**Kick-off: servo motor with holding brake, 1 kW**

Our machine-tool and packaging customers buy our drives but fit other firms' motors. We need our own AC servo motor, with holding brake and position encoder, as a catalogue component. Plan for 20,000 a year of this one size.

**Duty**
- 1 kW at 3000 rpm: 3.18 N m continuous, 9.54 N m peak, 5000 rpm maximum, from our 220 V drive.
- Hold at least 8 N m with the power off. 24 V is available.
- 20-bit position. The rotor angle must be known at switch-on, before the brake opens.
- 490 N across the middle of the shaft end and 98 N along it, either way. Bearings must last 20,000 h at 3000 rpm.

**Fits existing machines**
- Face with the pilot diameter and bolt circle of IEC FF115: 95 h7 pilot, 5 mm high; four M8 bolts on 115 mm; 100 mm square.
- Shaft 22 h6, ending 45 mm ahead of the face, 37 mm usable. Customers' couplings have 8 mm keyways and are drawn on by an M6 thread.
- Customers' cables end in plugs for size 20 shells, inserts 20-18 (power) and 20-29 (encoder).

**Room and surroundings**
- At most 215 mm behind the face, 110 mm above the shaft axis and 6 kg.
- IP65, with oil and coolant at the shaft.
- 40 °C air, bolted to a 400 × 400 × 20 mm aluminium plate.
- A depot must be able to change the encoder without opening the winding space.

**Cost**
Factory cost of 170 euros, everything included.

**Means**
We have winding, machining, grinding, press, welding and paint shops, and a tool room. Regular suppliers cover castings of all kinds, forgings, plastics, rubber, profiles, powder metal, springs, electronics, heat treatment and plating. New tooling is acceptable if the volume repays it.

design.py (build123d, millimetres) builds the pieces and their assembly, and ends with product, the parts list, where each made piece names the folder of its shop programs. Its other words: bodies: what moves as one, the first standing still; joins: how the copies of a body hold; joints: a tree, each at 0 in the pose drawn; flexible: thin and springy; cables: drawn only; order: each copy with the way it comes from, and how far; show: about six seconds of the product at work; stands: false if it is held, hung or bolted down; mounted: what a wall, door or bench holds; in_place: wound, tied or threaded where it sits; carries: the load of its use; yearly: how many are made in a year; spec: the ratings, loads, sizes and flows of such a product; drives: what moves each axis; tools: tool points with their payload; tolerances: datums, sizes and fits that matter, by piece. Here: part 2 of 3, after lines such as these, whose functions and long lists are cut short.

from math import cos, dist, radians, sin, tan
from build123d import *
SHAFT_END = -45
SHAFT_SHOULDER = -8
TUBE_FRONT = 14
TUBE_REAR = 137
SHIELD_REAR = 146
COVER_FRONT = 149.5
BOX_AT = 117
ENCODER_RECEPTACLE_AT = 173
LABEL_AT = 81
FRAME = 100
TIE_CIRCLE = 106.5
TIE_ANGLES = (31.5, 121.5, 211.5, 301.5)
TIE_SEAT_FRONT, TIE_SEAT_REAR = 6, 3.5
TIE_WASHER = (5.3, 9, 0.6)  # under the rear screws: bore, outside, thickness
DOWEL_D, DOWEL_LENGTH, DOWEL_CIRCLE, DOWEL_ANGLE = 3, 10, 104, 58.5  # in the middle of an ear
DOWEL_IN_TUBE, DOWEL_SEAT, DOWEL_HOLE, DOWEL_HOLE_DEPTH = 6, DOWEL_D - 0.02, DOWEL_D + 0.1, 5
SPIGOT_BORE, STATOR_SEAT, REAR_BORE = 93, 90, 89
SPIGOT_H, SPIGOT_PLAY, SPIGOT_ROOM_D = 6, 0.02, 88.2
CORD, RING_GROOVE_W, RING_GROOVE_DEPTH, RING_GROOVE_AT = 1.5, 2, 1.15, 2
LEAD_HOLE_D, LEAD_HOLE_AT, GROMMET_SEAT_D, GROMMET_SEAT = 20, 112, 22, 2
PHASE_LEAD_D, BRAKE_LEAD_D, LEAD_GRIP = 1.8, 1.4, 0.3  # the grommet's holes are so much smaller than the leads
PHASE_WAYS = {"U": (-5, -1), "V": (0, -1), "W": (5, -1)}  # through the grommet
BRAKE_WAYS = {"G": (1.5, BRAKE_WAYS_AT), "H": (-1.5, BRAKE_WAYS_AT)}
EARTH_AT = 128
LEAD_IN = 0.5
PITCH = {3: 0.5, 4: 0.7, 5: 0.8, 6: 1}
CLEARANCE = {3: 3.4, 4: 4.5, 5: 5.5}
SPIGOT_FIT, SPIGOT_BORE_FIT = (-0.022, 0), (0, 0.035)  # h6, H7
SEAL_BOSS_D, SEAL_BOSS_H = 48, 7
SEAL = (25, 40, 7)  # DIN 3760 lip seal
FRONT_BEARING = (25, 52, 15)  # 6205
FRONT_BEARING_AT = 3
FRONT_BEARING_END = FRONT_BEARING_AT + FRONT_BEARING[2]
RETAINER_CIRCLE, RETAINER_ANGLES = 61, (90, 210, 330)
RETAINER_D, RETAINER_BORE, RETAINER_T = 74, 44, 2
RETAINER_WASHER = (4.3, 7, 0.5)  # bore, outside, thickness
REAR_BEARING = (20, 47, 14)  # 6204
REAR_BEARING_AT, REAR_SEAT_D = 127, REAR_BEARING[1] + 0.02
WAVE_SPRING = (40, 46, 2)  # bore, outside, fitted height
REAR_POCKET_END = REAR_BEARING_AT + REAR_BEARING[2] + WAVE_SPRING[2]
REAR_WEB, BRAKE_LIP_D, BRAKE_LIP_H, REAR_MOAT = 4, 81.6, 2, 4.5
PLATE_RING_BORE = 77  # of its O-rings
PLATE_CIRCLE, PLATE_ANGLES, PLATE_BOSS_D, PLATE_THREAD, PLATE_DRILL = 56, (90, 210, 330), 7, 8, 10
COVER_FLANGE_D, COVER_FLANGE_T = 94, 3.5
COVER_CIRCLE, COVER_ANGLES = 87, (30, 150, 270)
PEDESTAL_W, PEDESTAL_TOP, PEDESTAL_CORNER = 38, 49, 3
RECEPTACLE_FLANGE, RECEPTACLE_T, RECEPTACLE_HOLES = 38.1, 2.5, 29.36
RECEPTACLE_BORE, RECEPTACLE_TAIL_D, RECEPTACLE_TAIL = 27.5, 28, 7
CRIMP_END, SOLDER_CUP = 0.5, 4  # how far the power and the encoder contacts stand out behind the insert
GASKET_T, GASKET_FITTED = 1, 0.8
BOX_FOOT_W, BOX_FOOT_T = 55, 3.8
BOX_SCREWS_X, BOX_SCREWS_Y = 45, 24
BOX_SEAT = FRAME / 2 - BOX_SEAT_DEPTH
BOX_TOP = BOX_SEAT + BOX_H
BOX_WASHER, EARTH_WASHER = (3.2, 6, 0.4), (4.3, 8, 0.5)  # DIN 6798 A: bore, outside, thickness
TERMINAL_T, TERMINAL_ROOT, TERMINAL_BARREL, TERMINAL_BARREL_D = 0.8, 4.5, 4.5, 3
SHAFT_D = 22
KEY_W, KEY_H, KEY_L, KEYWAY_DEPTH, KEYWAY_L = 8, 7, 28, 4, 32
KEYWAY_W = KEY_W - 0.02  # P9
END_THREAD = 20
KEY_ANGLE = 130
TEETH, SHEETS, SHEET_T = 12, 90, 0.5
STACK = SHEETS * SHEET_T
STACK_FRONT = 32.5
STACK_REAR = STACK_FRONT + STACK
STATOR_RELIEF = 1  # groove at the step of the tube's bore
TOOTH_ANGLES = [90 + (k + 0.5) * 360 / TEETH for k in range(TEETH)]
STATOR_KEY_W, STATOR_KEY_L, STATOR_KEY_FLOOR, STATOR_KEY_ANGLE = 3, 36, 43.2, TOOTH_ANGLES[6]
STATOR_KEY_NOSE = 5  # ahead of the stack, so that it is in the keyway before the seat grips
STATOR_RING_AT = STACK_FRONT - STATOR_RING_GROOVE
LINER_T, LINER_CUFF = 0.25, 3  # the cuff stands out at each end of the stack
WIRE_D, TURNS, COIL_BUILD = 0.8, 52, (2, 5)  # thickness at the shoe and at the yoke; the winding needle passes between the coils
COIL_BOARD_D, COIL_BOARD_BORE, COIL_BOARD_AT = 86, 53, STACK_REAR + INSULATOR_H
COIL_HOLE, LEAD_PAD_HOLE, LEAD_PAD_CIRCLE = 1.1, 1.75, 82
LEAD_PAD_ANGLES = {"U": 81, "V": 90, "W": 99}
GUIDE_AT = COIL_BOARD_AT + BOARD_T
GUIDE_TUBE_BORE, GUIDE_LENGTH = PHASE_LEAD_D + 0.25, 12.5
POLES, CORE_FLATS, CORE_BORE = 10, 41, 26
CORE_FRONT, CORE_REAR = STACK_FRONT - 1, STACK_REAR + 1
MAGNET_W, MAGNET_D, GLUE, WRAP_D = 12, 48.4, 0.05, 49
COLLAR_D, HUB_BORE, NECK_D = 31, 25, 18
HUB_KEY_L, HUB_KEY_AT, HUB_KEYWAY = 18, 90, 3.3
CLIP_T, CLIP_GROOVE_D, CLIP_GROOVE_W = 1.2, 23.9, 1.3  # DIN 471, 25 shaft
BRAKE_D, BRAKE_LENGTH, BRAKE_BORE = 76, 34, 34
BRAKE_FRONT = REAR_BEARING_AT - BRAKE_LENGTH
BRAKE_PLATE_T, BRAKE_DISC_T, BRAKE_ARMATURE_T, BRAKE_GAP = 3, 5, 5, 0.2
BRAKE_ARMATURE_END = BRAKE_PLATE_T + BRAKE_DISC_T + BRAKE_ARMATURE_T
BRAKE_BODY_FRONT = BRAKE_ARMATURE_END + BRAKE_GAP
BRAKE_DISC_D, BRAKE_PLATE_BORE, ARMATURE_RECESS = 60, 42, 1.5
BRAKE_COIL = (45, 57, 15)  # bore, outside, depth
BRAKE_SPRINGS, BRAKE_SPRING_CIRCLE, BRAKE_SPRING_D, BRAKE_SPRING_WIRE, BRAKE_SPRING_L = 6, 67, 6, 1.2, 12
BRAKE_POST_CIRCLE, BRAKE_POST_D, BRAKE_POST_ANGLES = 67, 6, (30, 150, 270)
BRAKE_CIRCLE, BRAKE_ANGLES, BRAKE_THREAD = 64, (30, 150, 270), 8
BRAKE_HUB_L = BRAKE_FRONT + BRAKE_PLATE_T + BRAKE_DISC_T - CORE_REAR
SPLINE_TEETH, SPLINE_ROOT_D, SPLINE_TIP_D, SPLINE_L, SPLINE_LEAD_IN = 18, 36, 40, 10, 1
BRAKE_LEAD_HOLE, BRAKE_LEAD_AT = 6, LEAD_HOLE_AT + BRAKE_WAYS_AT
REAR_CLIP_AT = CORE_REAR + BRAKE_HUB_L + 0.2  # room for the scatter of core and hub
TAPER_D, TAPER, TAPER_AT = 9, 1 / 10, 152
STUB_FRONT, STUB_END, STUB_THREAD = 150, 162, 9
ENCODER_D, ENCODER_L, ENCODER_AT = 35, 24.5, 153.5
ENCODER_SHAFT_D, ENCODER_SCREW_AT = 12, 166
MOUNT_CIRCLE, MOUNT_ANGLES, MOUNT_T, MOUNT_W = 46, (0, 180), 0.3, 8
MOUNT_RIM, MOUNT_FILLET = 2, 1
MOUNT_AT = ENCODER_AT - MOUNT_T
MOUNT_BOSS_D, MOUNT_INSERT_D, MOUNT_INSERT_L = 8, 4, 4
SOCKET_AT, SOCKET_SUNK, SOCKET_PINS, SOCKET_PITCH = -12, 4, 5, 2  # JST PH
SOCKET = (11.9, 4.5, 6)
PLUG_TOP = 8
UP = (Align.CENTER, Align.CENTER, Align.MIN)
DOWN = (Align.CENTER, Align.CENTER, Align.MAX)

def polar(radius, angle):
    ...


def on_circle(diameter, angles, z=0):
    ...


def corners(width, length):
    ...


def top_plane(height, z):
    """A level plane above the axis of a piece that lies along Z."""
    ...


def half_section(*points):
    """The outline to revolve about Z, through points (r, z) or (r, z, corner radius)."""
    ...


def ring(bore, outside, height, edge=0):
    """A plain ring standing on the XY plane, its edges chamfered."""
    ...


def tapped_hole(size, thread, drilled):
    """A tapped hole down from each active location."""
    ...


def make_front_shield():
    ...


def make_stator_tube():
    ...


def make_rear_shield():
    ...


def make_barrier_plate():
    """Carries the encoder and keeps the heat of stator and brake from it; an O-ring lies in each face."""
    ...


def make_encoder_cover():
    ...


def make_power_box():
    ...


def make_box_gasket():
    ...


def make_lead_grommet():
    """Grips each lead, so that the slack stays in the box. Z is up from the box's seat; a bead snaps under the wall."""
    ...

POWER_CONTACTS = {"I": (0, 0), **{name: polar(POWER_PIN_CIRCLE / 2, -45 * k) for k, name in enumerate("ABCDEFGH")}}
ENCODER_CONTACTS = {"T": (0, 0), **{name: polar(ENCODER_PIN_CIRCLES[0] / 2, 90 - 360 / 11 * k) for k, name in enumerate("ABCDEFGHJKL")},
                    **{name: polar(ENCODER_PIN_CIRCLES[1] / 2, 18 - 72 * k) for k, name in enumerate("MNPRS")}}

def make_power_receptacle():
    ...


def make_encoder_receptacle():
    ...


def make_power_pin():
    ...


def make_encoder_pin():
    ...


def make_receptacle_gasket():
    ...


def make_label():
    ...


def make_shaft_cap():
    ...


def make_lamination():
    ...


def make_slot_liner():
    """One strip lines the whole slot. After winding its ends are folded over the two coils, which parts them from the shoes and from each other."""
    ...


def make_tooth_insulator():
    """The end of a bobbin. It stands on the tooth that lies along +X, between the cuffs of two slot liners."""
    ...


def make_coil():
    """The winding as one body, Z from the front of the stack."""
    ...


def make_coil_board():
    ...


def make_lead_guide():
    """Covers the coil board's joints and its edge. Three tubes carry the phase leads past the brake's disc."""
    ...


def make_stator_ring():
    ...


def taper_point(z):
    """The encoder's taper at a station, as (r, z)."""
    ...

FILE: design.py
# The shaft's steps (diameter, from, to): extension h6, seal track, bearing seats k5, press seats
SHAFT_STEPS = [
    (SHAFT_D - 0.01, SHAFT_END, SHAFT_SHOULDER),
    (SEAL[0] - 0.03, SHAFT_SHOULDER, FRONT_BEARING_AT - CLIP_GROOVE_W),
    (FRONT_BEARING[0] + 0.01, FRONT_BEARING_AT - CLIP_GROOVE_W, FRONT_BEARING_END),
    (COLLAR_D, FRONT_BEARING_END, CORE_FRONT),
    (CORE_BORE + 0.03, CORE_FRONT, CORE_REAR),
    (HUB_BORE - 0.02, CORE_REAR, REAR_BEARING_AT),
    (REAR_BEARING[0] + 0.01, REAR_BEARING_AT, REAR_BEARING_AT + REAR_BEARING[2]),
    (NECK_D, REAR_BEARING_AT + REAR_BEARING[2], STUB_FRONT),
]
STUB = [taper_point(STUB_FRONT), taper_point(STUB_END - LEAD_IN), (taper_point(STUB_END)[0] - LEAD_IN, STUB_END)]
CLIP_GROOVES = (FRONT_BEARING_AT - CLIP_GROOVE_W, REAR_CLIP_AT)


def shaft_outline():
    """Points (r, z) from end to end, with a lead-in on each step."""
    points = []
    for k, (d, start, end) in enumerate(SHAFT_STEPS):
        before = SHAFT_STEPS[k - 1][0] if k else 0
        after = SHAFT_STEPS[k + 1][0] if k + 1 < len(SHAFT_STEPS) else 0
        points += [(d / 2 - LEAD_IN, start), (d / 2, start + LEAD_IN)] if d - before > 0.5 else [(d / 2, start)]
        points += [(d / 2, end - LEAD_IN), (d / 2 - LEAD_IN, end)] if d - after > 0.5 else [(d / 2, end)]
    return [p for p, following in zip(points, [*points[1:], (0, 0)]) if dist(p, following) > 0.001]


def make_shaft():
    """Z is the station; the keyways lie on +X."""
    with BuildPart() as shaft:
        revolve(half_section((0, SHAFT_END), *shaft_outline(), *STUB, (0, STUB_END)), Axis.Z)
        for z in CLIP_GROOVES:
            with Locations((0, 0, z)):
                add(ring(CLIP_GROOVE_D, COLLAR_D, CLIP_GROOVE_W), mode=Mode.SUBTRACT)
        # The front keyway runs out at the end
        for d, middle, length in ((SHAFT_D, SHAFT_END, 2 * KEYWAY_L), (HUB_BORE, HUB_KEY_AT, HUB_KEY_L)):
            with BuildSketch(Plane(origin=(d / 2 - KEYWAY_DEPTH, 0, middle), x_dir=(0, 0, 1), z_dir=(1, 0, 0))):
                SlotOverall(length, KEYWAY_W)
            extrude(amount=KEY_H, mode=Mode.SUBTRACT)
        with Locations(Location((0, 0, SHAFT_END), (180, 0, 0))):
            tapped_hole(6, END_THREAD, END_THREAD + 3 * PITCH[6])
            Cone(3, 3.5, LEAD_IN, align=DOWN, mode=Mode.SUBTRACT)
        with Locations((0, 0, STUB_END)):
            tapped_hole(4, STUB_THREAD, STUB_THREAD + 3 * PITCH[4])
            Cone(2, 2.5, LEAD_IN, align=DOWN, mode=Mode.SUBTRACT)
    return shaft.part


def parallel_key(width, height, length):
    """DIN 6885 form A, lying along Z on the YZ plane."""
    with BuildPart() as key:
        with BuildSketch(Plane(origin=(0, 0, 0), x_dir=(0, 0, 1), z_dir=(1, 0, 0))):
            SlotOverall(length, width)
        extrude(amount=height)
        chamfer(key.edges().filter_by(Plane.YZ), 0.3 if width > 5 else 0.2)
    return key.part


def make_key():
    return parallel_key(KEY_W, KEY_H, KEY_L)


def make_hub_key():
    return parallel_key(KEY_W, KEY_H, HUB_KEY_L)


def make_stator_key():
    return parallel_key(STATOR_KEY_W, STATOR_KEY_W, STATOR_KEY_L)


def core_outline():
    with BuildSketch() as outline:
        RegularPolygon(CORE_FLATS / 2, POLES, major_radius=False, rotation=180 / POLES)
        fillet(outline.vertices(), 1)
    return outline.sketch


def make_rotor_core():
    with BuildPart() as core:
        extrude(core_outline(), amount=CORE_REAR - CORE_FRONT)
        Hole(CORE_BORE / 2)
        chamfer([e for e in core.edges().filter_by(GeomType.CIRCLE) if e.radius > 1.5], LEAD_IN)
    return core.part


def make_magnet():
    """Flat underneath, round on top; it lies on the flat that faces +X."""
    with BuildPart() as magnet:
        with BuildSketch():
            Circle(MAGNET_D / 2)
            with Locations((CORE_FLATS / 2 + GLUE, 0)):
                Rectangle(MAGNET_D, MAGNET_W, align=(Align.MIN, Align.CENTER), mode=Mode.INTERSECT)
        extrude(amount=STACK)
    return magnet.part


def make_magnet_wrap():
    return ring(MAGNET_D, WRAP_D, STACK)


def make_circlip():
    r = CLIP_GROOVE_D / 2
    with BuildPart() as clip:
        with BuildSketch():
            with Locations((-0.6, 0)):
                Circle(r + 2.4)
            with Locations((r + 1.6, 0)):
                RectangleRounded(5, 10, 1.5)
            Circle(r, mode=Mode.SUBTRACT)
            with Locations((r + 2, 0)):
                Rectangle(6, 1.6, mode=Mode.SUBTRACT)
                with GridLocations(0, 5.8, 1, 2):
                    Circle(1, mode=Mode.SUBTRACT)
        extrude(amount=CLIP_T)
    return clip.part


def outer_ring(bore, outside, width):
    """With the balls, and the seal that lies sunk in each face."""
    lip, land, rim = bore / 2 + 4.6, outside / 2 - 3.2, outside / 2
    face = [(lip, 0.4), (land, 0.4), (land, 0), (rim - LEAD_IN, 0), (rim, LEAD_IN)]
    with BuildPart() as part:
        revolve(half_section(*face, *[(r, width - z) for r, z in reversed(face)]), Axis.Z)
    return part.part


def make_front_inner_ring():
    return ring(FRONT_BEARING[0], FRONT_BEARING[0] + 8.6, FRONT_BEARING[2], LEAD_IN)


def make_front_outer_ring():
    return outer_ring(*FRONT_BEARING)


def make_rear_inner_ring():
    return ring(REAR_BEARING[0], REAR_BEARING[0] + 8.6, REAR_BEARING[2], LEAD_IN)


def make_rear_outer_ring():
    return outer_ring(*REAR_BEARING)


def make_bearing_retainer():
    with BuildPart() as retainer:
        add(ring(RETAINER_BORE, RETAINER_D, RETAINER_T))
        with Locations(*on_circle(RETAINER_CIRCLE, RETAINER_ANGLES)):
            Hole(CLEARANCE[4] / 2)
    return retainer.part


def make_wave_spring():
    """Four waves in 0.5 strip, drawn 0.2 higher than its room."""
    bore, outside, room = WAVE_SPRING
    strip, half_wave = 0.5, (bore + outside) / 8
    crests = [(k * half_wave, (room + 0.2 - strip) * (k % 2) - 0.1) for k in range(-3, 4)]
    with BuildPart() as spring:
        with BuildSketch(Plane.XZ):
            with BuildLine():
                for lift in (0, strip):
                    Spline(*[(x, z + lift) for x, z in crests], tangents=[(1, 0), (1, 0)])
                for x, z in (crests[0], crests[-1]):
                    Line((x, z), (x, z + strip))
            make_face()
        extrude(amount=outside, both=True)
        with Locations((0, 0, -1)):
            add(ring(bore, outside, room + 2), mode=Mode.INTERSECT)
    return spring.part


def make_oil_seal():
    """Its open side, at +Z, faces the machine's oil and water. The lip is drawn 0.2 into the shaft."""
    r, rim, width = SEAL[0] / 2, SEAL[1] / 2, SEAL[2]
    with BuildPart() as seal:
        revolve(half_section(
            (r + 0.3, 0), (rim - LEAD_IN, 0), (rim, LEAD_IN), (rim, width - 1), (rim - LEAD_IN, width), (rim - 1.5, width), (rim - 1.5, 1.6),
            (r + 2, 1.6), (r + 1.8, 4), (r + 2.4, 5.8), (r + 0.8, 6), (r - 0.2, 4.8), (r + 0.8, 2.5)), Axis.Z)
    return seal.part


def o_ring(bore):
    with BuildPart() as part:
        Torus((bore + CORD) / 2, CORD / 2)
    return part.part


def make_front_o_ring():
    return o_ring(SPIGOT_BORE - 2 * CORD)


def make_rear_o_ring():
    return o_ring(SPIGOT_BORE - 2 * CORD)


def make_plate_o_ring():
    return o_ring(PLATE_RING_BORE)


def make_dowel():
    """ISO 2338."""
    with BuildPart() as pin:
        Cylinder(DOWEL_D / 2, DOWEL_LENGTH, align=UP)
        chamfer(pin.edges().filter_by(GeomType.CIRCLE), DOWEL_D / 10)
    return pin.part


def make_brake_body():
    bore, outside, depth = BRAKE_COIL
    with BuildPart() as body:
        with Locations((0, 0, BRAKE_BODY_FRONT)):
            add(ring(BRAKE_BORE, BRAKE_D, BRAKE_LENGTH - BRAKE_BODY_FRONT, LEAD_IN))
            add(ring(bore, outside, depth), mode=Mode.SUBTRACT)
            with PolarLocations(BRAKE_SPRING_CIRCLE / 2, BRAKE_SPRINGS):
                Hole(BRAKE_SPRING_D / 2 + 0.2, BRAKE_SPRING_L - BRAKE_GAP)
            with Locations(*on_circle(BRAKE_POST_CIRCLE, BRAKE_POST_ANGLES)):
                Hole(2, 8)
        # The leads leave at the top
        with Locations(top_plane(bore / 2, BRAKE_LEAD_AT - BRAKE_FRONT)):
            Cylinder(BRAKE_LEAD_HOLE / 2, BRAKE_D / 2, align=UP, mode=Mode.SUBTRACT)
        with Locations((0, 0, BRAKE_LENGTH)):
            Hole(REAR_BEARING[1] / 2 + 1, 0.8)
            with Locations(*on_circle(BRAKE_CIRCLE, BRAKE_ANGLES)):
                tapped_hole(4, BRAKE_THREAD, BRAKE_THREAD + 2)
    return body.part


def make_brake_coil():
    bore, outside, depth = BRAKE_COIL
    return ring(bore, outside, depth - 0.5)


def make_brake_armature():
    """It covers both poles of the magnet; a recess clears the hub."""
    with BuildPart() as armature:
        add(ring(BRAKE_BORE, BRAKE_D, BRAKE_ARMATURE_T, 0.3))
        Hole(BRAKE_PLATE_BORE / 2, ARMATURE_RECESS)
        with Locations(*on_circle(BRAKE_POST_CIRCLE, BRAKE_POST_ANGLES)):
            Hole(BRAKE_POST_D / 2 + 0.05)
    return armature.part


def make_brake_plate():
    with BuildPart() as plate:
        add(ring(BRAKE_PLATE_BORE, BRAKE_D, BRAKE_PLATE_T, 0.3))
        with Locations(*[Location(p, (180, 0, 0)) for p in on_circle(BRAKE_POST_CIRCLE, BRAKE_POST_ANGLES)]):
            CounterSinkHole(2, 3.8, BRAKE_PLATE_T, 90)
    return plate.part


def make_brake_post():
    """A spacer sleeve and its countersunk screw; it carries the plate and guides the armature."""
    with BuildPart() as post:
        revolve(half_section(
            (0, 0), (3.8, 0), (2, 1.8), (2, BRAKE_PLATE_T), (BRAKE_POST_D / 2, BRAKE_PLATE_T), (BRAKE_POST_D / 2, BRAKE_BODY_FRONT),
            (2, BRAKE_BODY_FRONT), (2, BRAKE_BODY_FRONT + 7), (0, BRAKE_BODY_FRONT + 7)), Axis.Z)
    return post.part


def make_brake_spring():
    return ring(BRAKE_SPRING_D - 2 * BRAKE_SPRING_WIRE, BRAKE_SPRING_D, BRAKE_SPRING_L)


def spline_outline(play=0):
    with BuildSketch() as outline:
        Circle(SPLINE_ROOT_D / 2 + play)
        with PolarLocations((SPLINE_ROOT_D + SPLINE_TIP_D - 1) / 4, SPLINE_TEETH):
            Trapezoid(4.2 + 2 * play, (SPLINE_TIP_D - SPLINE_ROOT_D + 1) / 2 + 2 * play, 70, rotation=-90)
    return outline.sketch


def make_brake_disc():
    with BuildPart() as disc:
        Cylinder(BRAKE_DISC_D / 2, BRAKE_DISC_T, align=UP)
        extrude(spline_outline(0.05), amount=BRAKE_DISC_T, mode=Mode.SUBTRACT)
        # Lead-in for the hub
        Cone(SPLINE_TIP_D / 2 - 0.5, SPLINE_ROOT_D / 2, SPLINE_LEAD_IN, align=UP, mode=Mode.SUBTRACT)
    return disc.part


def make_brake_hub():
    """It butts on the rotor core; its teeth are bevelled where they enter the disc."""
    bore, root, tip, teeth = HUB_BORE / 2, SPLINE_ROOT_D / 2 - 0.2, SPLINE_TIP_D / 2 + 0.5, BRAKE_HUB_L - SPLINE_L
    with BuildPart() as hub:
        extrude(spline_outline(), amount=BRAKE_HUB_L)
        revolve(half_section(
            (bore + LEAD_IN, 0), (root, 0), (root, teeth), (tip, teeth), (tip, BRAKE_HUB_L - SPLINE_LEAD_IN), (root, BRAKE_HUB_L),
            (bore + LEAD_IN, BRAKE_HUB_L), (bore, BRAKE_HUB_L - LEAD_IN), (bore, LEAD_IN)), Axis.Z, mode=Mode.INTERSECT)
        Box(bore + HUB_KEYWAY, KEY_W + 0.02, BRAKE_HUB_L, align=(Align.MIN, Align.CENTER, Align.MIN), mode=Mode.SUBTRACT)
    return hub.part


def make_encoder_body():
    """The closed case; its bearings, glass disc, optics and board stay undrawn."""
    with BuildPart() as body:
        add(ring(ENCODER_SHAFT_D + 0.2, ENCODER_D, ENCODER_L, LEAD_IN))
        with Locations((0, SOCKET_AT, ENCODER_L)):
            Box(*SOCKET[:2], SOCKET_SUNK, align=DOWN, mode=Mode.SUBTRACT)
    return body.part


def make_encoder_shaft():
    """Z is the station. The central screw draws it onto the taper, which centres it without play."""
    r, end, floor, head = ENCODER_SHAFT_D / 2, ENCODER_AT + ENCODER_L, STUB_END + 1, 4
    with BuildPart() as shaft:
        revolve(half_section(
            (TAPER_D / 2 + LEAD_IN, TAPER_AT), (r, TAPER_AT), (r, end), (head, end), (head, ENCODER_SCREW_AT), (CLEARANCE[4] / 2, ENCODER_SCREW_AT),
            (CLEARANCE[4] / 2, floor), taper_point(floor), taper_point(TAPER_AT + LEAD_IN)), Axis.Z)
    return shaft.part


def make_encoder_mount():
    """The case hangs on two spokes in a narrow rim, with an eye between them on each side: stiff against turning, it follows the shaft's run-out and end play."""
    with BuildPart() as mount:
        with BuildSketch() as leaf:
            Circle((MOUNT_CIRCLE + MOUNT_RIM) / 2)
            Circle((MOUNT_CIRCLE - MOUNT_RIM) / 2, mode=Mode.SUBTRACT)
            Circle(ENCODER_D / 2 - 1)
            Rectangle(MOUNT_W, MOUNT_CIRCLE)
            with Locations(*on_circle(MOUNT_CIRCLE, MOUNT_ANGLES)):
                Circle(MOUNT_W / 2)
            fillet([v for v in leaf.vertices() if abs(v.Y) > 0.01], MOUNT_FILLET)
            Circle(ENCODER_SHAFT_D / 2 + 4, mode=Mode.SUBTRACT)
        extrude(amount=MOUNT_T)
        with Locations(*on_circle(MOUNT_CIRCLE, MOUNT_ANGLES)):
            Hole(CLEARANCE[3] / 2)
    return mount.part


def make_mount_insert():
    with BuildPart() as insert:
        Cylinder(MOUNT_INSERT_D / 2, MOUNT_INSERT_L, align=DOWN)
        Hole(3 / 2)
    return insert.part


def make_encoder_socket():
    """JST B5B-PH-K, with the window that keys its plug."""
    length, width, height = SOCKET
    with BuildPart() as socket:
        Box(length, width, height, align=UP)
        with Locations((0, 0, 1.5)):
            Box(length - 1, width - 1, height, align=UP, mode=Mode.SUBTRACT)
        with Locations((0, width / 2, 2)):
            Box(length - 5, 1.2, height, align=UP, mode=Mode.SUBTRACT)
    return socket.part


def make_encoder_plug():
    """JST PHR-5."""
    length, width, height = SOCKET
    with BuildPart() as plug:
        with Locations((0, 0, 1.5)):
            Box(length - 0.96, width - 0.96, PLUG_TOP - 1.5, align=UP)
        with Locations((0, 0, height)):
            Box(length, width, PLUG_TOP - height, align=UP)
        with Locations((0, width / 2 - 0.5, 2.5)):
            Box(length - 5.2, 1, height - 2.5, align=UP)
    return plug.part


def make_earth_terminal():
    """An M4 ring terminal; its barrel lies along +X."""
    with BuildPart() as terminal:
        with BuildSketch():
            Circle(4)
            Rectangle(TERMINAL_ROOT + 1, 2.4, align=(Align.MIN, Align.CENTER))
            Circle(2.15, mode=Mode.SUBTRACT)
        extrude(amount=TERMINAL_T)
        with BuildSketch(Plane.YZ.offset(TERMINAL_ROOT)):
            with Locations((0, TERMINAL_BARREL_D / 2 + 0.1)):
                Circle(TERMINAL_BARREL_D / 2)
        extrude(amount=TERMINAL_BARREL)
    return terminal.part


def make_earth_washer():
    """One lies under the terminal and bites into the tube, the other locks the screw. Pressed flat, its teeth left off"""
    return ring(*EARTH_WASHER)


def make_box_washer():
    """Bites through the paint, which bonds box and receptacles to the frame. Pressed flat, its teeth left off"""
    return ring(*BOX_WASHER)


def make_housing_washer():
    """Locks a rear housing screw, whose grip is short. Pressed flat, its ribs left off"""
    return ring(*TIE_WASHER)


def make_retainer_washer():
    """Locks a screw of the bearing retainer, whose grip is short. Pressed flat, its ribs left off"""
    return ring(*RETAINER_WASHER)


def screw(size, length, head, key, socket_top):
    """A socket screw: its head's outline as points (r, z), and its key size."""
    with BuildPart() as part:
        revolve(half_section((0, -length), (0.38 * size, -length), (size / 2, 0.12 * size - length), *head, (0, socket_top)), Axis.Z)
        with BuildSketch(Plane.XY.offset(socket_top)):
            RegularPolygon(key / 2, 6, major_radius=False)
        extrude(amount=-0.6 * key, mode=Mode.SUBTRACT)
    return part.part


def cap_screw(size, length):
    """ISO 4762."""
    r, key = {3: (2.75, 2.5), 4: (3.5, 3), 5: (4.25, 4)}[size]
    return screw(size, length, [(size / 2, 0), (r, 0), (r, 0.9 * size), (r - 0.1 * size, size)], key, size)


def make_housing_screw():
    return cap_screw(5, 16)


def make_box_screw():
    return cap_screw(3, 10)


def make_cover_screw():
    return cap_screw(3, 12)


def make_plate_screw():
    return cap_screw(3, 10)


def make_mount_screw():
    return cap_screw(3, 5)


def make_hub_screw():
    return cap_screw(4, 10)


def make_earth_screw():
    return cap_screw(4, 8)


def make_brake_screw():
    return cap_screw(4, 10)


def make_retainer_screw():
    """ISO 7380 M4 x 10."""
    return screw(4, 10, [(2, 0), (3.8, 0), (3.8, 0.35), (3, 1.5, 2), (1.6, 2.2)], 2.5, 2.2)


# Places in the product: the shaft points to -y, the frame lies on the floor
MOTOR = Location(Plane(origin=(0, 0, FRAME / 2), x_dir=(-1, 0, 0), z_dir=(0, 1, 0)))
FORWARD = Rot(180, 0, 0)
EARTH_HEADING = 345


def station(z, angle=0, radius=0):
    return MOTOR * Rot(0, 0, angle) * Pos(radius, 0, z)


def above(z, height):
    return Pos(0, z, FRAME / 2 + height)


DECKS = [above(BOX_AT, BOX_TOP), above(ENCODER_RECEPTACLE_AT, PEDESTAL_TOP)]
POWER_PLACE, ENCODER_PLACE = (deck * Pos(0, 0, GASKET_FITTED) for deck in DECKS)
BOX_PLACE, GROMMET_PLACE = above(BOX_AT, BOX_SEAT), above(LEAD_HOLE_AT, BOX_SEAT)
EARTH_PLACE = above(EARTH_AT, BOX_SEAT) * Rot(0, 0, EARTH_HEADING)
TERMINAL_PLACE = EARTH_PLACE * Pos(0, 0, EARTH_WASHER[2])
SOCKET_PLACE = station(ENCODER_AT + ENCODER_L - SOCKET_SUNK) * Pos(0, SOCKET_AT)
BOX_SCREW_PLACES = [*[BOX_PLACE * Pos(x, y, BOX_FOOT_T) for x, y in corners(BOX_SCREWS_X, BOX_SCREWS_Y)],
                    *[place * Pos(x, y, RECEPTACLE_T) for place in (POWER_PLACE, ENCODER_PLACE) for x, y in corners(RECEPTACLE_HOLES, RECEPTACLE_HOLES)]]
REAR_SCREW_PLACES = [station(TUBE_REAR + TIE_SEAT_REAR, a, TIE_CIRCLE / 2) for a in TIE_ANGLES]
RETAINER_SCREW_PLACES = [station(FRONT_BEARING_END + RETAINER_T, a, RETAINER_CIRCLE / 2) for a in RETAINER_ANGLES]
SQUEEZE = Pos(0, 0, (GASKET_FITTED - GASKET_T) / 2)
RING_AT = RING_GROOVE_AT + RING_GROOVE_W / 2

if __name__ == "__main__":
    lamination, liner, insulator, coil, magnet = make_lamination(), make_slot_liner(), make_tooth_insulator(), make_coil(), make_magnet()
    circlip, dowel, plate_o_ring, mount_insert = make_circlip(), make_dowel(), make_plate_o_ring(), make_mount_insert()
    brake_post, brake_spring, gasket = make_brake_post(), make_brake_spring(), make_receptacle_gasket()
    power_pin, encoder_pin, earth_washer, box_washer = make_power_pin(), make_encoder_pin(), make_earth_washer(), make_box_washer()
    housing_screw, box_screw, cover_screw, plate_screw = make_housing_screw(), make_box_screw(), make_cover_screw(), make_plate_screw()
    retainer_screw, brake_screw, mount_screw = make_retainer_screw(), make_brake_screw(), make_mount_screw()
    housing_washer, retainer_washer = make_housing_washer(), make_retainer_washer()
    assembly = Compound(children=[
        station(0) * make_front_shield(),  # Front shield-1
        station(TUBE_FRONT) * make_stator_tube(),  # Stator tube-1
        station(TUBE_REAR) * make_rear_shield(),  # Rear shield-1
        station(SHIELD_REAR) * make_barrier_plate(),  # Barrier plate-1
        station(COVER_FRONT) * make_encoder_cover(),  # Encoder cover-1
        BOX_PLACE * make_power_box(),  # Power box-1
        BOX_PLACE * SQUEEZE * make_box_gasket(),  # Box gasket-1
        GROMMET_PLACE * make_lead_grommet(),  # Lead grommet-1
        above(LABEL_AT, FRAME / 2) * make_label(),  # Label-1
        *[deck * SQUEEZE * gasket for deck in DECKS],  # Receptacle gasket
        POWER_PLACE * make_power_receptacle(),  # Power receptacle-1
        ENCODER_PLACE * make_encoder_receptacle(),  # Encoder receptacle-1
        *[POWER_PLACE * Pos(*p) * power_pin for p in POWER_CONTACTS.values()],  # Power pin
        *[ENCODER_PLACE * Pos(*p) * encoder_pin for p in ENCODER_CONTACTS.values()],  # Encoder pin
        TERMINAL_PLACE * make_earth_terminal(),  # Earth terminal-1
        *[place * earth_washer for place in (EARTH_PLACE, TERMINAL_PLACE * Pos(0, 0, TERMINAL_T))],  # Earth washer
        TERMINAL_PLACE * Pos(0, 0, TERMINAL_T + EARTH_WASHER[2]) * make_earth_screw(),  # Earth screw-1
        *[station(STACK_FRONT + k * SHEET_T, STATOR_KEY_ANGLE) * lamination for k in range(SHEETS)],  # Lamination
        *[station(STACK_FRONT - LINER_CUFF, a) * liner for a in TOOTH_ANGLES],  # Slot liner
        *[station(STACK_FRONT, a) * FORWARD * insulator for a in TOOTH_ANGLES],  # Tooth insulator
        *[station(STACK_REAR, a) * insulator for a in TOOTH_ANGLES],  # Tooth insulator
        *[station(STACK_FRONT, a) * coil for a in TOOTH_ANGLES],  # Coil
        station(COIL_BOARD_AT) * make_coil_board(),  # Coil board-1
        station(GUIDE_AT) * make_lead_guide(),  # Lead guide-1
        station(STACK_REAR + STATOR_KEY_NOSE - STATOR_KEY_L / 2, STATOR_KEY_ANGLE, STATOR_KEY_FLOOR) * make_stator_key(),  # Stator key-1
        station(STATOR_RING_AT, STATOR_KEY_ANGLE) * make_stator_ring(),  # Stator ring-1
        station(0, KEY_ANGLE) * make_shaft(),  # Shaft-1
        station(SHAFT_END + KEYWAY_L - KEY_L / 2, KEY_ANGLE, SHAFT_D / 2 - KEYWAY_DEPTH) * make_key(),  # Key-1
        station(HUB_KEY_AT, KEY_ANGLE, HUB_BORE / 2 - KEYWAY_DEPTH) * make_hub_key(),  # Hub key-1
        station(SHAFT_SHOULDER, KEY_ANGLE) * FORWARD * make_shaft_cap(),  # Shaft cap-1
        station(CORE_FRONT, KEY_ANGLE) * make_rotor_core(),  # Rotor core-1
        *[station(STACK_FRONT, KEY_ANGLE + k * 360 / POLES) * magnet for k in range(POLES)],  # Magnet
        station(STACK_FRONT) * make_magnet_wrap(),  # Magnet wrap-1
        *[station(z, KEY_ANGLE) * circlip for z in (FRONT_BEARING_AT - CLIP_T, REAR_CLIP_AT)],  # Circlip
        station(SEAL[2] - SEAL_BOSS_H) * FORWARD * make_oil_seal(),  # Oil seal-1
        station(FRONT_BEARING_AT) * make_front_inner_ring(),  # Front inner ring-1
        station(FRONT_BEARING_AT) * make_front_outer_ring(),  # Front outer ring-1
        station(FRONT_BEARING_END) * make_bearing_retainer(),  # Bearing retainer-1
        station(REAR_BEARING_AT) * make_rear_inner_ring(),  # Rear inner ring-1
        station(REAR_BEARING_AT) * make_rear_outer_ring(),  # Rear outer ring-1
        station(REAR_POCKET_END - WAVE_SPRING[2]) * make_wave_spring(),  # Wave spring-1
        station(BRAKE_FRONT) * make_brake_body(),  # Brake body-1
        station(BRAKE_FRONT + BRAKE_BODY_FRONT + 0.5) * make_brake_coil(),  # Brake coil-1
        station(BRAKE_FRONT + BRAKE_PLATE_T + BRAKE_DISC_T) * make_brake_armature(),  # Brake armature-1
        station(BRAKE_FRONT) * make_brake_plate(),  # Brake plate-1

        *[station(BRAKE_FRONT, a, BRAKE_POST_CIRCLE / 2) * brake_post for a in BRAKE_POST_ANGLES],  # Brake post
        *[station(BRAKE_FRONT + BRAKE_ARMATURE_END, k * 360 / BRAKE_SPRINGS, BRAKE_SPRING_CIRCLE / 2) * brake_spring for k in range(BRAKE_SPRINGS)],  # Brake spring
        station(BRAKE_FRONT + BRAKE_PLATE_T, KEY_ANGLE) * make_brake_disc(),  # Brake disc-1
        station(CORE_REAR, KEY_ANGLE) * make_brake_hub(),  # Brake hub-1
        station(ENCODER_AT) * make_encoder_body(),  # Encoder body-1
        station(0) * make_encoder_shaft(),  # Encoder shaft-1
        station(MOUNT_AT) * make_encoder_mount(),  # Encoder mount-1
        station(ENCODER_SCREW_AT) * make_hub_screw(),  # Hub screw-1
        *[station(MOUNT_AT, a, MOUNT_CIRCLE / 2) * mount_insert for a in MOUNT_ANGLES],  # Mount insert
        *[station(ENCODER_AT, a, MOUNT_CIRCLE / 2) * mount_screw for a in MOUNT_ANGLES],  # Mount screw
        SOCKET_PLACE * make_encoder_socket(),  # Encoder socket-1
        SOCKET_PLACE * make_encoder_plug(),  # Encoder plug-1
        station(TUBE_FRONT + RING_AT) * make_front_o_ring(),  # Front O-ring-1
        station(TUBE_REAR - RING_AT) * make_rear_o_ring(),  # Rear O-ring-1
        *[station(z) * plate_o_ring for z in (SHIELD_REAR + RING_GROOVE_DEPTH / 2, COVER_FRONT - RING_GROOVE_DEPTH / 2)],  # Plate O-ring
        *[station(z, DOWEL_ANGLE, DOWEL_CIRCLE / 2) * dowel for z in (TUBE_FRONT + DOWEL_IN_TUBE - DOWEL_LENGTH, TUBE_REAR - DOWEL_IN_TUBE)],  # Dowel
        *[station(TIE_SEAT_FRONT, a, TIE_CIRCLE / 2) * FORWARD * housing_screw for a in TIE_ANGLES],  # Housing screw
        *[place * housing_washer for place in REAR_SCREW_PLACES],  # Housing washer
        *[place * Pos(0, 0, TIE_WASHER[2]) * housing_screw for place in REAR_SCREW_PLACES],  # Housing screw
        *[place * retainer_washer for place in RETAINER_SCREW_PLACES],  # Retainer washer
        *[place * Pos(0, 0, RETAINER_WASHER[2]) * retainer_screw for place in RETAINER_SCREW_PLACES],  # Retainer screw
        *[station(REAR_BEARING_AT + REAR_WEB, a, BRAKE_CIRCLE / 2) * brake_screw for a in BRAKE_ANGLES],  # Brake screw
        *[station(COVER_FRONT, a, PLATE_CIRCLE / 2) * plate_screw for a in PLATE_ANGLES],  # Plate screw
        *[station(COVER_FRONT + COVER_FLANGE_T, a, COVER_CIRCLE / 2) * cover_screw for a in COVER_ANGLES],  # Cover screw
        *[place * box_washer for place in BOX_SCREW_PLACES],  # Box washer
        *[place * Pos(0, 0, BOX_WASHER[2]) * box_screw for place in BOX_SCREW_PLACES],  # Box screw
    ])


def copies(name, last, first=1):
    return [f"{name}-{k}" for k in range(first, last + 1)]


FROM_FRONT, FROM_REAR, FROM_ABOVE = [0, -1, 0], [0, 1, 0], [0, 0, 1]


def put(names, way, travel):
    return {"put": [names] if isinstance(names, str) else names, "from": way, "travel": travel}


def fit(nominal, deviations, drawn, z):
    """The band of a round face at z, counted from its size as drawn."""
    return {"at": [-drawn / 2, 0, z], "size": [round(nominal + deviation - drawn, 3) for deviation in deviations]}


def shaft_fit(nominal, deviations, z):
    return fit(nominal, deviations, next(d for d, start, end in SHAFT_STEPS if start < z < end), z)


def spigot_fits(face, way):
    """The lands on both sides of the O-ring."""
    return [fit(SPIGOT_BORE, SPIGOT_FIT, SPIGOT_BORE - SPIGOT_PLAY, face + way * z) for z in (RING_GROOVE_AT / 2, SPIGOT_H - 2 * LEAD_IN)]


def radial(angle):
    x, z = polar(1, angle)
    return [-x, 0, z]


def wire(d, colour, *points):
    """A lead through points (place, direction)."""
    return {"d": d, "finish": f"{colour} plastic", "through": [["frame", list(place), list(Vector(*way).normalized())] for place, way in points]}


LOOP_HEIGHT, LOOP_R = 8.4, 6.5  # in the box
LOOPS = {"F": (355, 1), "I": (180, 4), "B": (220, 3), "G": (5, -4), "H": (340, -4), "E": (125, -3)}  # heading and pitch
ENCODER_LEAD_D, ENCODER_BEND, ENCODER_LOOP_R = 1, 4, 21


def contact_end(place, contact, tail):
    """The rear end of a contact."""
    return (place * Pos(*contact, -RECEPTACLE_TAIL - tail)).position


def quarter_bend(start, along, toward, radius):
    """The middle and the end of a right-angled bend."""
    along, toward = Vector(*along), Vector(*toward)
    return [(start + along * s + toward * (radius - c), along * c + toward * s) for c, s in (polar(radius, 45), polar(radius, 90))]


def service_loop(start, letter, from_grommet=True):
    """One upright turn in the box, then up into the contact: 40 mm of slack, so that the receptacle can be held above the box."""
    (heading, pitch), end = LOOPS[letter], contact_end(POWER_PLACE, POWER_CONTACTS[letter], CRIMP_END)
    out, side, up = Vector(*polar(1, heading)), Vector(*polar(pitch / 2, heading + 90)), Vector(*FROM_ABOVE)
    first, last = (Vector(p.X, p.Y, BOX_PLACE.position.Z + LOOP_HEIGHT) for p in (start - side if from_grommet else start, end + side))
    points = []
    for k in range(9):
        t, (c, s) = k / 8, polar(LOOP_R, 45 * k)
        points.append((first + (last - first) * t * t * (3 - 2 * t) + out * (LOOP_R - c) + up * s,
                       (last - first) * t * (1 - t) * 6 + (out * s + up * c) * radians(360)))
    return [*points, (end, FROM_ABOVE)]


def phase_lead(phase, letter, colour):
    """From the coil board through its tube of the lead guide, and up through the grommet."""
    pad = station(GUIDE_AT, LEAD_PAD_ANGLES[phase], LEAD_PAD_CIRCLE / 2).position
    grip = (GROMMET_PLACE * Pos(*PHASE_WAYS[phase], -GROMMET_SEAT)).position
    rise = grip.Z - pad.Z
    bend = Vector(grip.X, grip.Y - rise, pad.Z)
    return wire(PHASE_LEAD_D, colour, (pad, FROM_REAR), (pad + (0, GUIDE_LENGTH, 0), FROM_REAR), *quarter_bend(bend, FROM_REAR, FROM_ABOVE, rise),
                (grip + (0, 0, GROMMET_SEAT), FROM_ABOVE), *service_loop(grip, letter))


def brake_lead(letter):
    grip = (GROMMET_PLACE * Pos(*BRAKE_WAYS[letter], 0)).position
    start = Vector(grip.X, grip.Y, FRAME / 2 + BRAKE_COIL[1] / 2)
    return wire(BRAKE_LEAD_D, "yellow", (start, FROM_ABOVE), (grip, FROM_ABOVE), *service_loop(grip, letter))


def earth_lead():
    start, way = (TERMINAL_PLACE * Pos(TERMINAL_ROOT + TERMINAL_BARREL, 0, TERMINAL_BARREL_D / 2)).position, (*polar(1, EARTH_HEADING), 0)
    middle, (top, _) = quarter_bend(start, way, FROM_ABOVE, LOOP_R)
    return wire(PHASE_LEAD_D, "green", (start, way), middle, *service_loop(top, "E", from_grommet=False))


def encoder_lead(pin, letter, colour):
    """From the plug in a loop round the back of the cover, long enough to hold the cover 50 mm off and reach the plug."""
    start = (SOCKET_PLACE * Pos((pin - (SOCKET_PINS + 1) / 2) * SOCKET_PITCH, 0, PLUG_TOP)).position
    end = contact_end(ENCODER_PLACE, ENCODER_CONTACTS[letter], SOLDER_CUP)
    lane, down = SOCKET_PITCH * (pin - 1), [0, 0, -1]
    off_the_plug = quarter_bend(start, FROM_REAR, down, ENCODER_BEND)
    aside = quarter_bend(off_the_plug[-1][0], down, [1, 0, 0], ENCODER_BEND + lane)
    loop = [(station(start.Y + ENCODER_BEND, a, ENCODER_LOOP_R + lane).position, radial(a - 90)) for a in (205, 170, 135)]
    return wire(ENCODER_LEAD_D, colour, (start, FROM_REAR), *off_the_plug, *aside, *loop, (end, FROM_ABOVE))


BRAKE = f"spring-applied holding brake 24 V 19 W, 10 N m, {BRAKE_D} x {BRAKE_LENGTH}"
ENCODER = f"optical servo encoder {ENCODER_D} mm, 20 bit, absolute within a turn, calibrated to 1 arcmin, RS-485, 5 V 0.1 A, 6000 rpm, 105 C"
FRONT_BEARING_NAME, REAR_BEARING_NAME = "sealed ball bearing 6205-2RS, 25 x 52 x 15", "sealed ball bearing 6204-2RS, 20 x 47 x 14"
POWER_RECEPTACLE = "receptacle CA3102E20-18P-F80, 9 snap-in crimp pins, 250 V 13 A"
ENCODER_RECEPTACLE = "receptacle MS3102A20-29P, 17 pins"
SHEET_NAMES, COIL_NAMES, MAGNET_NAMES = copies("Lamination", SHEETS), copies("Coil", TEETH), copies("Magnet", POLES)
LINER_NAMES, ENCODER_NAMES = copies("Slot liner", TEETH), ["Encoder body-1", "Encoder shaft-1", "Encoder mount-1", "Encoder socket-1"]
FRONT_INSULATORS, REAR_INSULATORS = copies("Tooth insulator", TEETH), copies("Tooth insulator", 2 * TEETH, TEETH + 1)
BRAKE_NAMES = ["Brake body-1", "Brake coil-1", "Brake armature-1", "Brake plate-1", "Brake disc-1", *copies("Brake post", len(BRAKE_POST_ANGLES)), *copies("Brake spring", BRAKE_SPRINGS)]
SHAFT_MIDDLE = [0, (SHAFT_END + SHAFT_SHOULDER) / 2, FRAME / 2]
BLACK = "#1b1b1d paint"

product = {
    "name": "AC servo motor 1 kW with brake and encoder",
    "yearly": 20000,
    "pieces": {
        "Front shield": {"folder": "front_shield", "material": "aluminium A380", "finish": "aluminium", "inside": BLACK},
        "Stator tube": {"folder": "stator_tube", "material": "aluminium 6063-T6", "finish": BLACK},
        "Rear shield": {"folder": "rear_shield", "material": "aluminium A380", "finish": BLACK},
        "Barrier plate": {"folder": "barrier_plate", "material": "PBT-GF30", "finish": "black plastic"},
        "Encoder cover": {"folder": "encoder_cover", "material": "aluminium A380", "finish": BLACK},
        "Power box": {"folder": "power_box", "material": "aluminium A380", "finish": BLACK},
        "Box gasket": {"folder": "box_gasket", "material": "rubber NBR", "finish": "black rubber"},
        "Lead grommet": {"folder": "lead_grommet", "material": "rubber NBR", "finish": "black rubber"},
        "Label": {"folder": "label", "material": "PET", "finish": "#d5d7dc plastic"},
        "Shaft cap": {"folder": "shaft_cap", "material": "LDPE", "finish": "#1478c8 plastic"},
        "Lamination": {"folder": "lamination", "material": "electrical steel M400-50A", "finish": "steel"},
        "Tooth insulator": {"folder": "tooth_insulator", "material": "PBT-GF30 V0", "finish": "#e6dcc0 plastic"},
        "Lead guide": {"folder": "lead_guide", "material": "PBT-GF30 V0", "finish": "#e6dcc0 plastic"},
        "Coil board": {"folder": "coil_board", "material": "FR4", "finish": "green plastic"},
        "Shaft": {"folder": "shaft", "material": "steel C45", "finish": "steel"},
        "Rotor core": {"folder": "rotor_core", "material": "sintered steel", "finish": "steel"},
        "Bearing retainer": {"folder": "bearing_retainer", "material": "steel DC01", "finish": "zinc steel"},
        "Coil": {"bought": f"enamelled copper wire {WIRE_D}, class F, {TURNS} turns", "material": "copper", "finish": "copper", "grams": 31},
        "Slot liner": {"bought": f"creased slot liner, aramid paper {LINER_T}, class H", "material": "card", "finish": "#efe6c8 plastic", "grams": 0.9},
        "Magnet": {"bought": f"neodymium magnet segment N38SH {STACK:g} x {MAGNET_W} x 3.6", "material": "steel", "finish": "nickel", "grams": 14},
        "Magnet wrap": {"bought": "resin-impregnated glass banding tape 0.3", "material": "fabric", "finish": "#d8c98a plastic", "grams": 4},
        "Key": {"bought": "parallel key DIN 6885 A 8 x 7 x 28", "material": "steel C45", "finish": "steel", "grams": 11},
        "Hub key": {"bought": "parallel key DIN 6885 A 8 x 7 x 18", "material": "steel C45", "finish": "steel", "grams": 7},
        "Stator key": {"bought": "parallel key DIN 6885 A 3 x 3 x 36", "material": "steel C45", "finish": "steel", "grams": 2.5},
        "Stator ring": {"bought": "snap ring for bore 90, section 2 x 2", "material": "spring steel", "finish": "blackened steel", "grams": 8.5, "flexible": True},
        "Circlip": {"bought": "circlip DIN 471 25 x 1.2", "material": "spring steel", "finish": "blackened steel", "grams": 2, "flexible": True},
        "Front inner ring": {"bought": FRONT_BEARING_NAME, "material": "bearing steel 100Cr6", "finish": "steel", "grams": 40},
        "Front outer ring": {"bought": FRONT_BEARING_NAME, "material": "bearing steel 100Cr6", "finish": "steel", "grams": 90},
        "Rear inner ring": {"bought": REAR_BEARING_NAME, "material": "bearing steel 100Cr6", "finish": "steel", "grams": 32},
        "Rear outer ring": {"bought": REAR_BEARING_NAME, "material": "bearing steel 100Cr6", "finish": "steel", "grams": 76},
        "Wave spring": {"bought": "bearing preload wave washer 46 x 40 x 0.5, 3.3 free, 150 N at 2", "material": "spring steel", "finish": "blackened steel", "grams": 2, "flexible": True},
        "Oil seal": {"bought": "radial shaft seal DIN 3760 A 25 x 40 x 7", "material": "rubber NBR", "finish": "black rubber", "grams": 7},
        "Front O-ring": {"bought": "ORING 90x1.5", "material": "rubber NBR"},
        "Rear O-ring": {"bought": "ORING 90x1.5", "material": "rubber NBR"},
        "Plate O-ring": {"bought": "ORING 77x1.5", "material": "rubber NBR"},
        "Brake body": {"bought": BRAKE, "material": "steel", "finish": "zinc steel", "grams": 447,
                       "threads": [{"male": False, "d": 4, "pitch": PITCH[4], "from": [x, y, z], "to": [x, y, z - BRAKE_THREAD]} for x, y, z in on_circle(BRAKE_CIRCLE, BRAKE_ANGLES, BRAKE_LENGTH)]},
        "Brake coil": {"bought": BRAKE, "material": "copper", "finish": "copper", "grams": 88},
        "Brake armature": {"bought": BRAKE, "material": "steel", "finish": "steel", "grams": 133},
        "Brake plate": {"bought": BRAKE, "material": "steel", "finish": "steel", "grams": 72},
        "Brake post": {"bought": BRAKE, "material": "steel", "finish": "blackened steel", "grams": 3},
        "Brake spring": {"bought": BRAKE, "material": "spring steel", "finish": "steel", "grams": 1},
        "Brake disc": {"bought": BRAKE, "material": "bakelite", "finish": "#5a4632 plastic", "grams": 18},
        "Brake hub": {"bought": "toothed brake hub, 18 teeth, bore 25 H7 with keyway", "material": "steel", "finish": "blackened steel", "grams": 94},
        "Encoder body": {"bought": ENCODER, "material": "aluminium", "finish": "aluminium", "grams": 45},
        "Encoder shaft": {"bought": ENCODER, "material": "stainless steel 303", "finish": "steel", "grams": 13},
        "Encoder mount": {"bought": ENCODER, "material": "stainless spring steel 301", "finish": "steel", "grams": 2.3},
        "Encoder socket": {"bought": ENCODER, "material": "PA6", "finish": "white plastic", "grams": 0.3},
        "Encoder plug": {"bought": "connector plug JST PHR-5", "material": "PA6", "finish": "white plastic", "grams": 0.3},
        "Power receptacle": {"bought": POWER_RECEPTACLE, "material": "aluminium", "finish": BLACK, "grams": 30},
        "Power pin": {"bought": POWER_RECEPTACLE, "material": "brass", "finish": "gold", "grams": 1.3},
        "Encoder receptacle": {"bought": ENCODER_RECEPTACLE, "material": "aluminium", "finish": BLACK, "grams": 30},
        "Encoder pin": {"bought": ENCODER_RECEPTACLE, "material": "brass", "finish": "gold", "grams": 0.6},
        "Receptacle gasket": {"bought": "flange gasket MS52000 for shell size 20", "material": "rubber NBR", "finish": "black rubber", "grams": 1},
        "Earth terminal": {"bought": "crimp ring terminal M4, 1 mm2", "material": "copper", "finish": "tin", "grams": 0.6},
        "Earth washer": {"bought": "serrated lock washer DIN 6798 A 4.3", "material": "spring steel", "finish": "zinc steel", "grams": 0.14},
        "Box washer": {"bought": "serrated lock washer DIN 6798 A 3.2", "material": "spring steel", "finish": "blackened steel", "grams": 0.06},
        "Housing washer": {"bought": "ribbed lock washer Schnorr S 5, 5.3 x 9 x 0.6", "material": "spring steel", "finish": "blackened steel", "grams": 0.2},
        "Retainer washer": {"bought": "ribbed lock washer Schnorr S 4, 4.3 x 7 x 0.5", "material": "spring steel", "finish": "blackened steel", "grams": 0.09},
        "Dowel": {"bought": "ISO2338 3x10"},
        "Mount insert": {"bought": "INSERT M3x4"},
        # Screws on lock washers go in dry; the others are set with thread locker, which is not listed
        "Housing screw": {"bought": "ISO4762 M5x16", "finish": "blackened steel"},
        "Box screw": {"bought": "ISO4762 M3x10", "finish": "blackened steel"},
        "Cover screw": {"bought": "ISO4762 M3x12", "finish": "blackened steel"},
        "Plate screw": {"bought": "ISO4762 M3x10"},
        "Mount screw": {"bought": "ISO4762 M3x5"},
        "Hub screw": {"bought": "ISO4762 M4x10"},
        "Earth screw": {"bought": "ISO4762 M4x8"},
        "Retainer screw": {"bought": "ISO7380 M4x10", "finish": "blackened steel"},
        "Brake screw": {"bought": "ISO4762 M4x10"},
    },
    "bodies": {
        "frame": ["Front shield-1"],
        "rotor": ["Shaft-1", "Key-1", "Hub key-1", "Shaft cap-1", "Rotor core-1", *MAGNET_NAMES, "Magnet wrap-1", "Circlip-1", "Circlip-2",
                  "Front inner ring-1", "Rear inner ring-1", "Brake hub-1", "Brake disc-1", "Encoder shaft-1", "Hub screw-1"],
    },
    "joins": [
        # The phosphated sheets are bonded into a stack, and the tube is shrunk onto the stack at 180 C
        *[[a, b, "glue"] for a, b in zip(SHEET_NAMES, SHEET_NAMES[1:])],
        *[[name, "Stator tube-1", "press"] for name in SHEET_NAMES[:-round(STATOR_RELIEF / SHEET_T)]],
        ["Stator key-1", SHEET_NAMES[SHEETS // 2], "press"],
        ["Stator ring-1", "Stator tube-1", "snap"],
        # The coils trap liners and insulators, and impregnating resin sets them all
        *[[name, SHEET_NAMES[0], "glue"] for name in LINER_NAMES],
        *[[name, SHEET_NAMES[0], "glue"] for name in FRONT_INSULATORS],
        *[[name, SHEET_NAMES[-1], "glue"] for name in REAR_INSULATORS],
        *[[a, b, "glue"] for a, b in zip(COIL_NAMES * 2, FRONT_INSULATORS + REAR_INSULATORS)],
        *[[name, "Coil board-1", "solder"] for name in COIL_NAMES],
        ["Lead guide-1", "Coil board-1", "glue"],
        *[[name, "Rotor core-1", "glue"] for name in MAGNET_NAMES],
        *[[name, "Magnet wrap-1", "glue"] for name in MAGNET_NAMES],
        *[[name, "Shaft-1", "press"] for name in ("Rotor core-1", "Key-1", "Hub key-1", "Front inner ring-1", "Rear inner ring-1", "Shaft cap-1")],
        *[[name, "Shaft-1", "snap"] for name in copies("Circlip", 2)],
        *[[name, "Stator tube-1", "press"] for name in copies("Dowel", 2)],
        ["Oil seal-1", "Front shield-1", "press"],  # its rubber rim is 0.2 larger than drawn
        ["Lead grommet-1", "Stator tube-1", "snap"],
        *[[name, "Barrier plate-1", "press"] for name in copies("Mount insert", 2)],
        ["Encoder plug-1", "Encoder socket-1", "press"],  # a friction lock, pulled by hand once the cover is off
        ["Label-1", "Stator tube-1", "glue"],
    ],
    "joints": [{"name": "shaft", "type": "hinge", "on": "frame", "moves": "rotor", "at": [0, FRONT_BEARING_AT + FRONT_BEARING[2] / 2, FRAME / 2], "axis": [0, -1, 0]}],
    "drives": [{"joint": "shaft", "by": [SHEET_NAMES[SHEETS // 2], "Magnet-1"], "rated": 3.18, "peak": 9.54, "speed": 30000, "brake": True}],
    "tools": [{"on": "Shaft-1", "at": SHAFT_MIDDLE, "payload_kg": 50}],  # the 490 N that the shaft may carry across
    # The drive, its breaker and contactor and the stop button stand in the machine's cabinet; the wiring ends at the receptacles.
    # The drive's current limit and overload trip protect the winding; the motor has no fuse.
    # Phases: 220 V from the drive, 7 A rated, 22 A peak; pins F, I, B, 1 mm2 ETFE leads to the coil board.
    # Earth: pin E, 1 mm2 lead to its own screw on the tube's bare seat; shields and box are earthed through their bare joint faces,
    # the receptacles' shells through their screws and serrated washers.
    # Brake: 24 V, 0.8 A through the drive's brake relay; pins G, H. Without it the springs hold the shaft.
    # Encoder: 5 V, 0.1 A from the drive on pins S, R; RS-485 data on A, B; shield on L. It gives the rotor's angle at switch-on, with the brake shut.
    "cables": [
        phase_lead("U", "F", "red"), phase_lead("V", "I", "white"), phase_lead("W", "B", "black"), earth_lead(),
        brake_lead("G"), brake_lead("H"),
        encoder_lead(1, "R", "black"), encoder_lead(2, "L", "grey"), encoder_lead(3, "S", "red"), encoder_lead(4, "A", "blue"), encoder_lead(5, "B", "purple"),
    ],
    "order": [
        # The phase leads are soldered to the board and threaded through the guide's tubes
        {"group": "stator", "steps": [
            {"put": SHEET_NAMES[:1]},
            *[put(name, FROM_REAR, 10) for name in SHEET_NAMES[1:]],
            put(LINER_NAMES, FROM_REAR, 55),
            put(FRONT_INSULATORS, FROM_FRONT, 10),
            put(REAR_INSULATORS, FROM_REAR, 10),
            {"put": COIL_NAMES, "in_place": "wound"},
            put("Coil board-1", FROM_REAR, 10),
            put("Lead guide-1", FROM_REAR, 10),
            put("Stator key-1", radial(STATOR_KEY_ANGLE), 10)]},
        # The key clocks the stator as it enters the hot tube. The phase leads are led out while the tube is still empty
        {"group": "housing", "steps": [
            {"put": ["Stator tube-1"]},
            put("@stator", FROM_FRONT, 95),
            put("Stator ring-1", FROM_FRONT, 25),
            put("Dowel-1", FROM_FRONT, 10),
            put("Dowel-2", FROM_REAR, 10)]},
        # The rotor is balanced complete, by drilling the two end faces of its core
        {"group": "rotor", "steps": [
            {"put": ["Shaft-1"]},
            put("Rotor core-1", FROM_REAR, 140),
            *[put(name, radial(KEY_ANGLE + k * 360 / POLES), 15) for k, name in enumerate(MAGNET_NAMES)],
            {"put": ["Magnet wrap-1"], "in_place": "wound"},
            put("Hub key-1", radial(KEY_ANGLE), 25),
            put("Brake hub-1", FROM_REAR, 90),
            put("Circlip-2", FROM_REAR, 70)]},
        # On the bench: the brake, released by 24 V, slides onto its hub; the bearing is pressed to its shoulder by its inner ring; the shield slips over it
        {"group": "rear end", "steps": [
            {"put": ["@rotor"]},
            put(BRAKE_NAMES, FROM_REAR, 75),
            put(["Rear inner ring-1", "Rear outer ring-1"], FROM_REAR, 40),
            put("Wave spring-1", FROM_REAR, 30),
            put("Rear shield-1", FROM_REAR, 45),
            put(copies("Brake screw", 3), FROM_REAR, 45),
            put("Rear O-ring-1", FROM_FRONT, 185)]},
        {"group": "front end", "steps": [
            {"put": ["Front shield-1"]},
            put(["Front inner ring-1", "Front outer ring-1"], FROM_REAR, 25),
            put("Bearing retainer-1", FROM_REAR, 10),
            put(copies("Retainer washer", 3), FROM_REAR, 10),
            put(copies("Retainer screw", 3), FROM_REAR, 20),
            put("Front O-ring-1", FROM_REAR, 10)]},
        {"group": "barrier", "steps": [{"put": ["Barrier plate-1"]}, put(copies("Mount insert", 2), FROM_REAR, 10)]},
        # The receptacle goes in with its five leads and their plug already on it
        {"group": "cover", "steps": [
            {"put": ["Encoder cover-1"]},
            put("Receptacle gasket-2", FROM_ABOVE, 10),
            put(["Encoder receptacle-1", *copies("Encoder pin", len(ENCODER_CONTACTS))], FROM_ABOVE, 20),
            put(copies("Box washer", 12, 9), FROM_ABOVE, 25),
            put(copies("Box screw", 12, 9), FROM_ABOVE, 35)]},
        {"put": ["@housing"]},
        # The brake's leads go out through the hole first. A fixture holds the shaft by its centres against the magnets' pull
        put("@rear end", FROM_REAR, 190),
        put(copies("Housing washer", 4), FROM_REAR, 30),
        put(copies("Housing screw", 8, 5), FROM_REAR, 30),
        # A sleeve through the seal's bore presses the inner ring, and the shaft's neck stands on an anvil: no press force passes the balls
        put("@front end", FROM_FRONT, 75),
        put("Circlip-1", FROM_FRONT, 55),
        put(copies("Housing screw", 4), FROM_FRONT, 30),
        # The grommet slides down the leads while they are held taut
        put("Lead grommet-1", FROM_ABOVE, 10),
        put("Earth washer-1", FROM_ABOVE, 10),
        put("Earth terminal-1", FROM_ABOVE, 10),
        put("Earth washer-2", FROM_ABOVE, 10),
        put("Earth screw-1", FROM_ABOVE, 15),
        put("Box gasket-1", FROM_ABOVE, 15),
        put("Power box-1", FROM_ABOVE, 15),
        put(copies("Box washer", 4), FROM_ABOVE, 25),
        put(copies("Box screw", 4), FROM_ABOVE, 35),
        put("Receptacle gasket-1", FROM_ABOVE, 10),
        # Each of the six leads ends in a crimped pin, which is clicked into the receptacle above the box
        put(["Power receptacle-1", *copies("Power pin", len(POWER_CONTACTS))], FROM_ABOVE, 30),
        put(copies("Box washer", 8, 5), FROM_ABOVE, 25),
        put(copies("Box screw", 8, 5), FROM_ABOVE, 35),
        put("Plate O-ring-1", FROM_REAR, 25),
        put("@barrier", FROM_REAR, 25),
        put(copies("Plate screw", 3), FROM_REAR, 25),
        # Once it is fixed, direct current holds the rotor on a pole and that angle is stored in the encoder as its zero
        put(ENCODER_NAMES, FROM_REAR, 20),
        put("Hub screw-1", FROM_REAR, 30),
        put(copies("Mount screw", 2), FROM_REAR, 35),
        put("Plate O-ring-2", FROM_REAR, 40),
        put("Encoder plug-1", FROM_REAR, 15),
        put("@cover", FROM_REAR, 40),
        put(copies("Cover screw", 3), FROM_REAR, 55),
        put("Oil seal-1", FROM_FRONT, 50),
        put("Key-1", radial(KEY_ANGLE), 15),
        put("Shaft cap-1", FROM_FRONT, 45),
        put("Label-1", FROM_ABOVE, 10),
    ],
    "show": [
        {"move": {"shaft": 90}, "seconds": 0.7},
        {"move": {"shaft": 180}, "seconds": 0.7},
        {"move": {"shaft": 270}, "seconds": 0.7},
        {"move": {"shaft": 1080}, "seconds": 2, "steady": True},
        {"move": {"shaft": 0}, "seconds": 2},
    ],
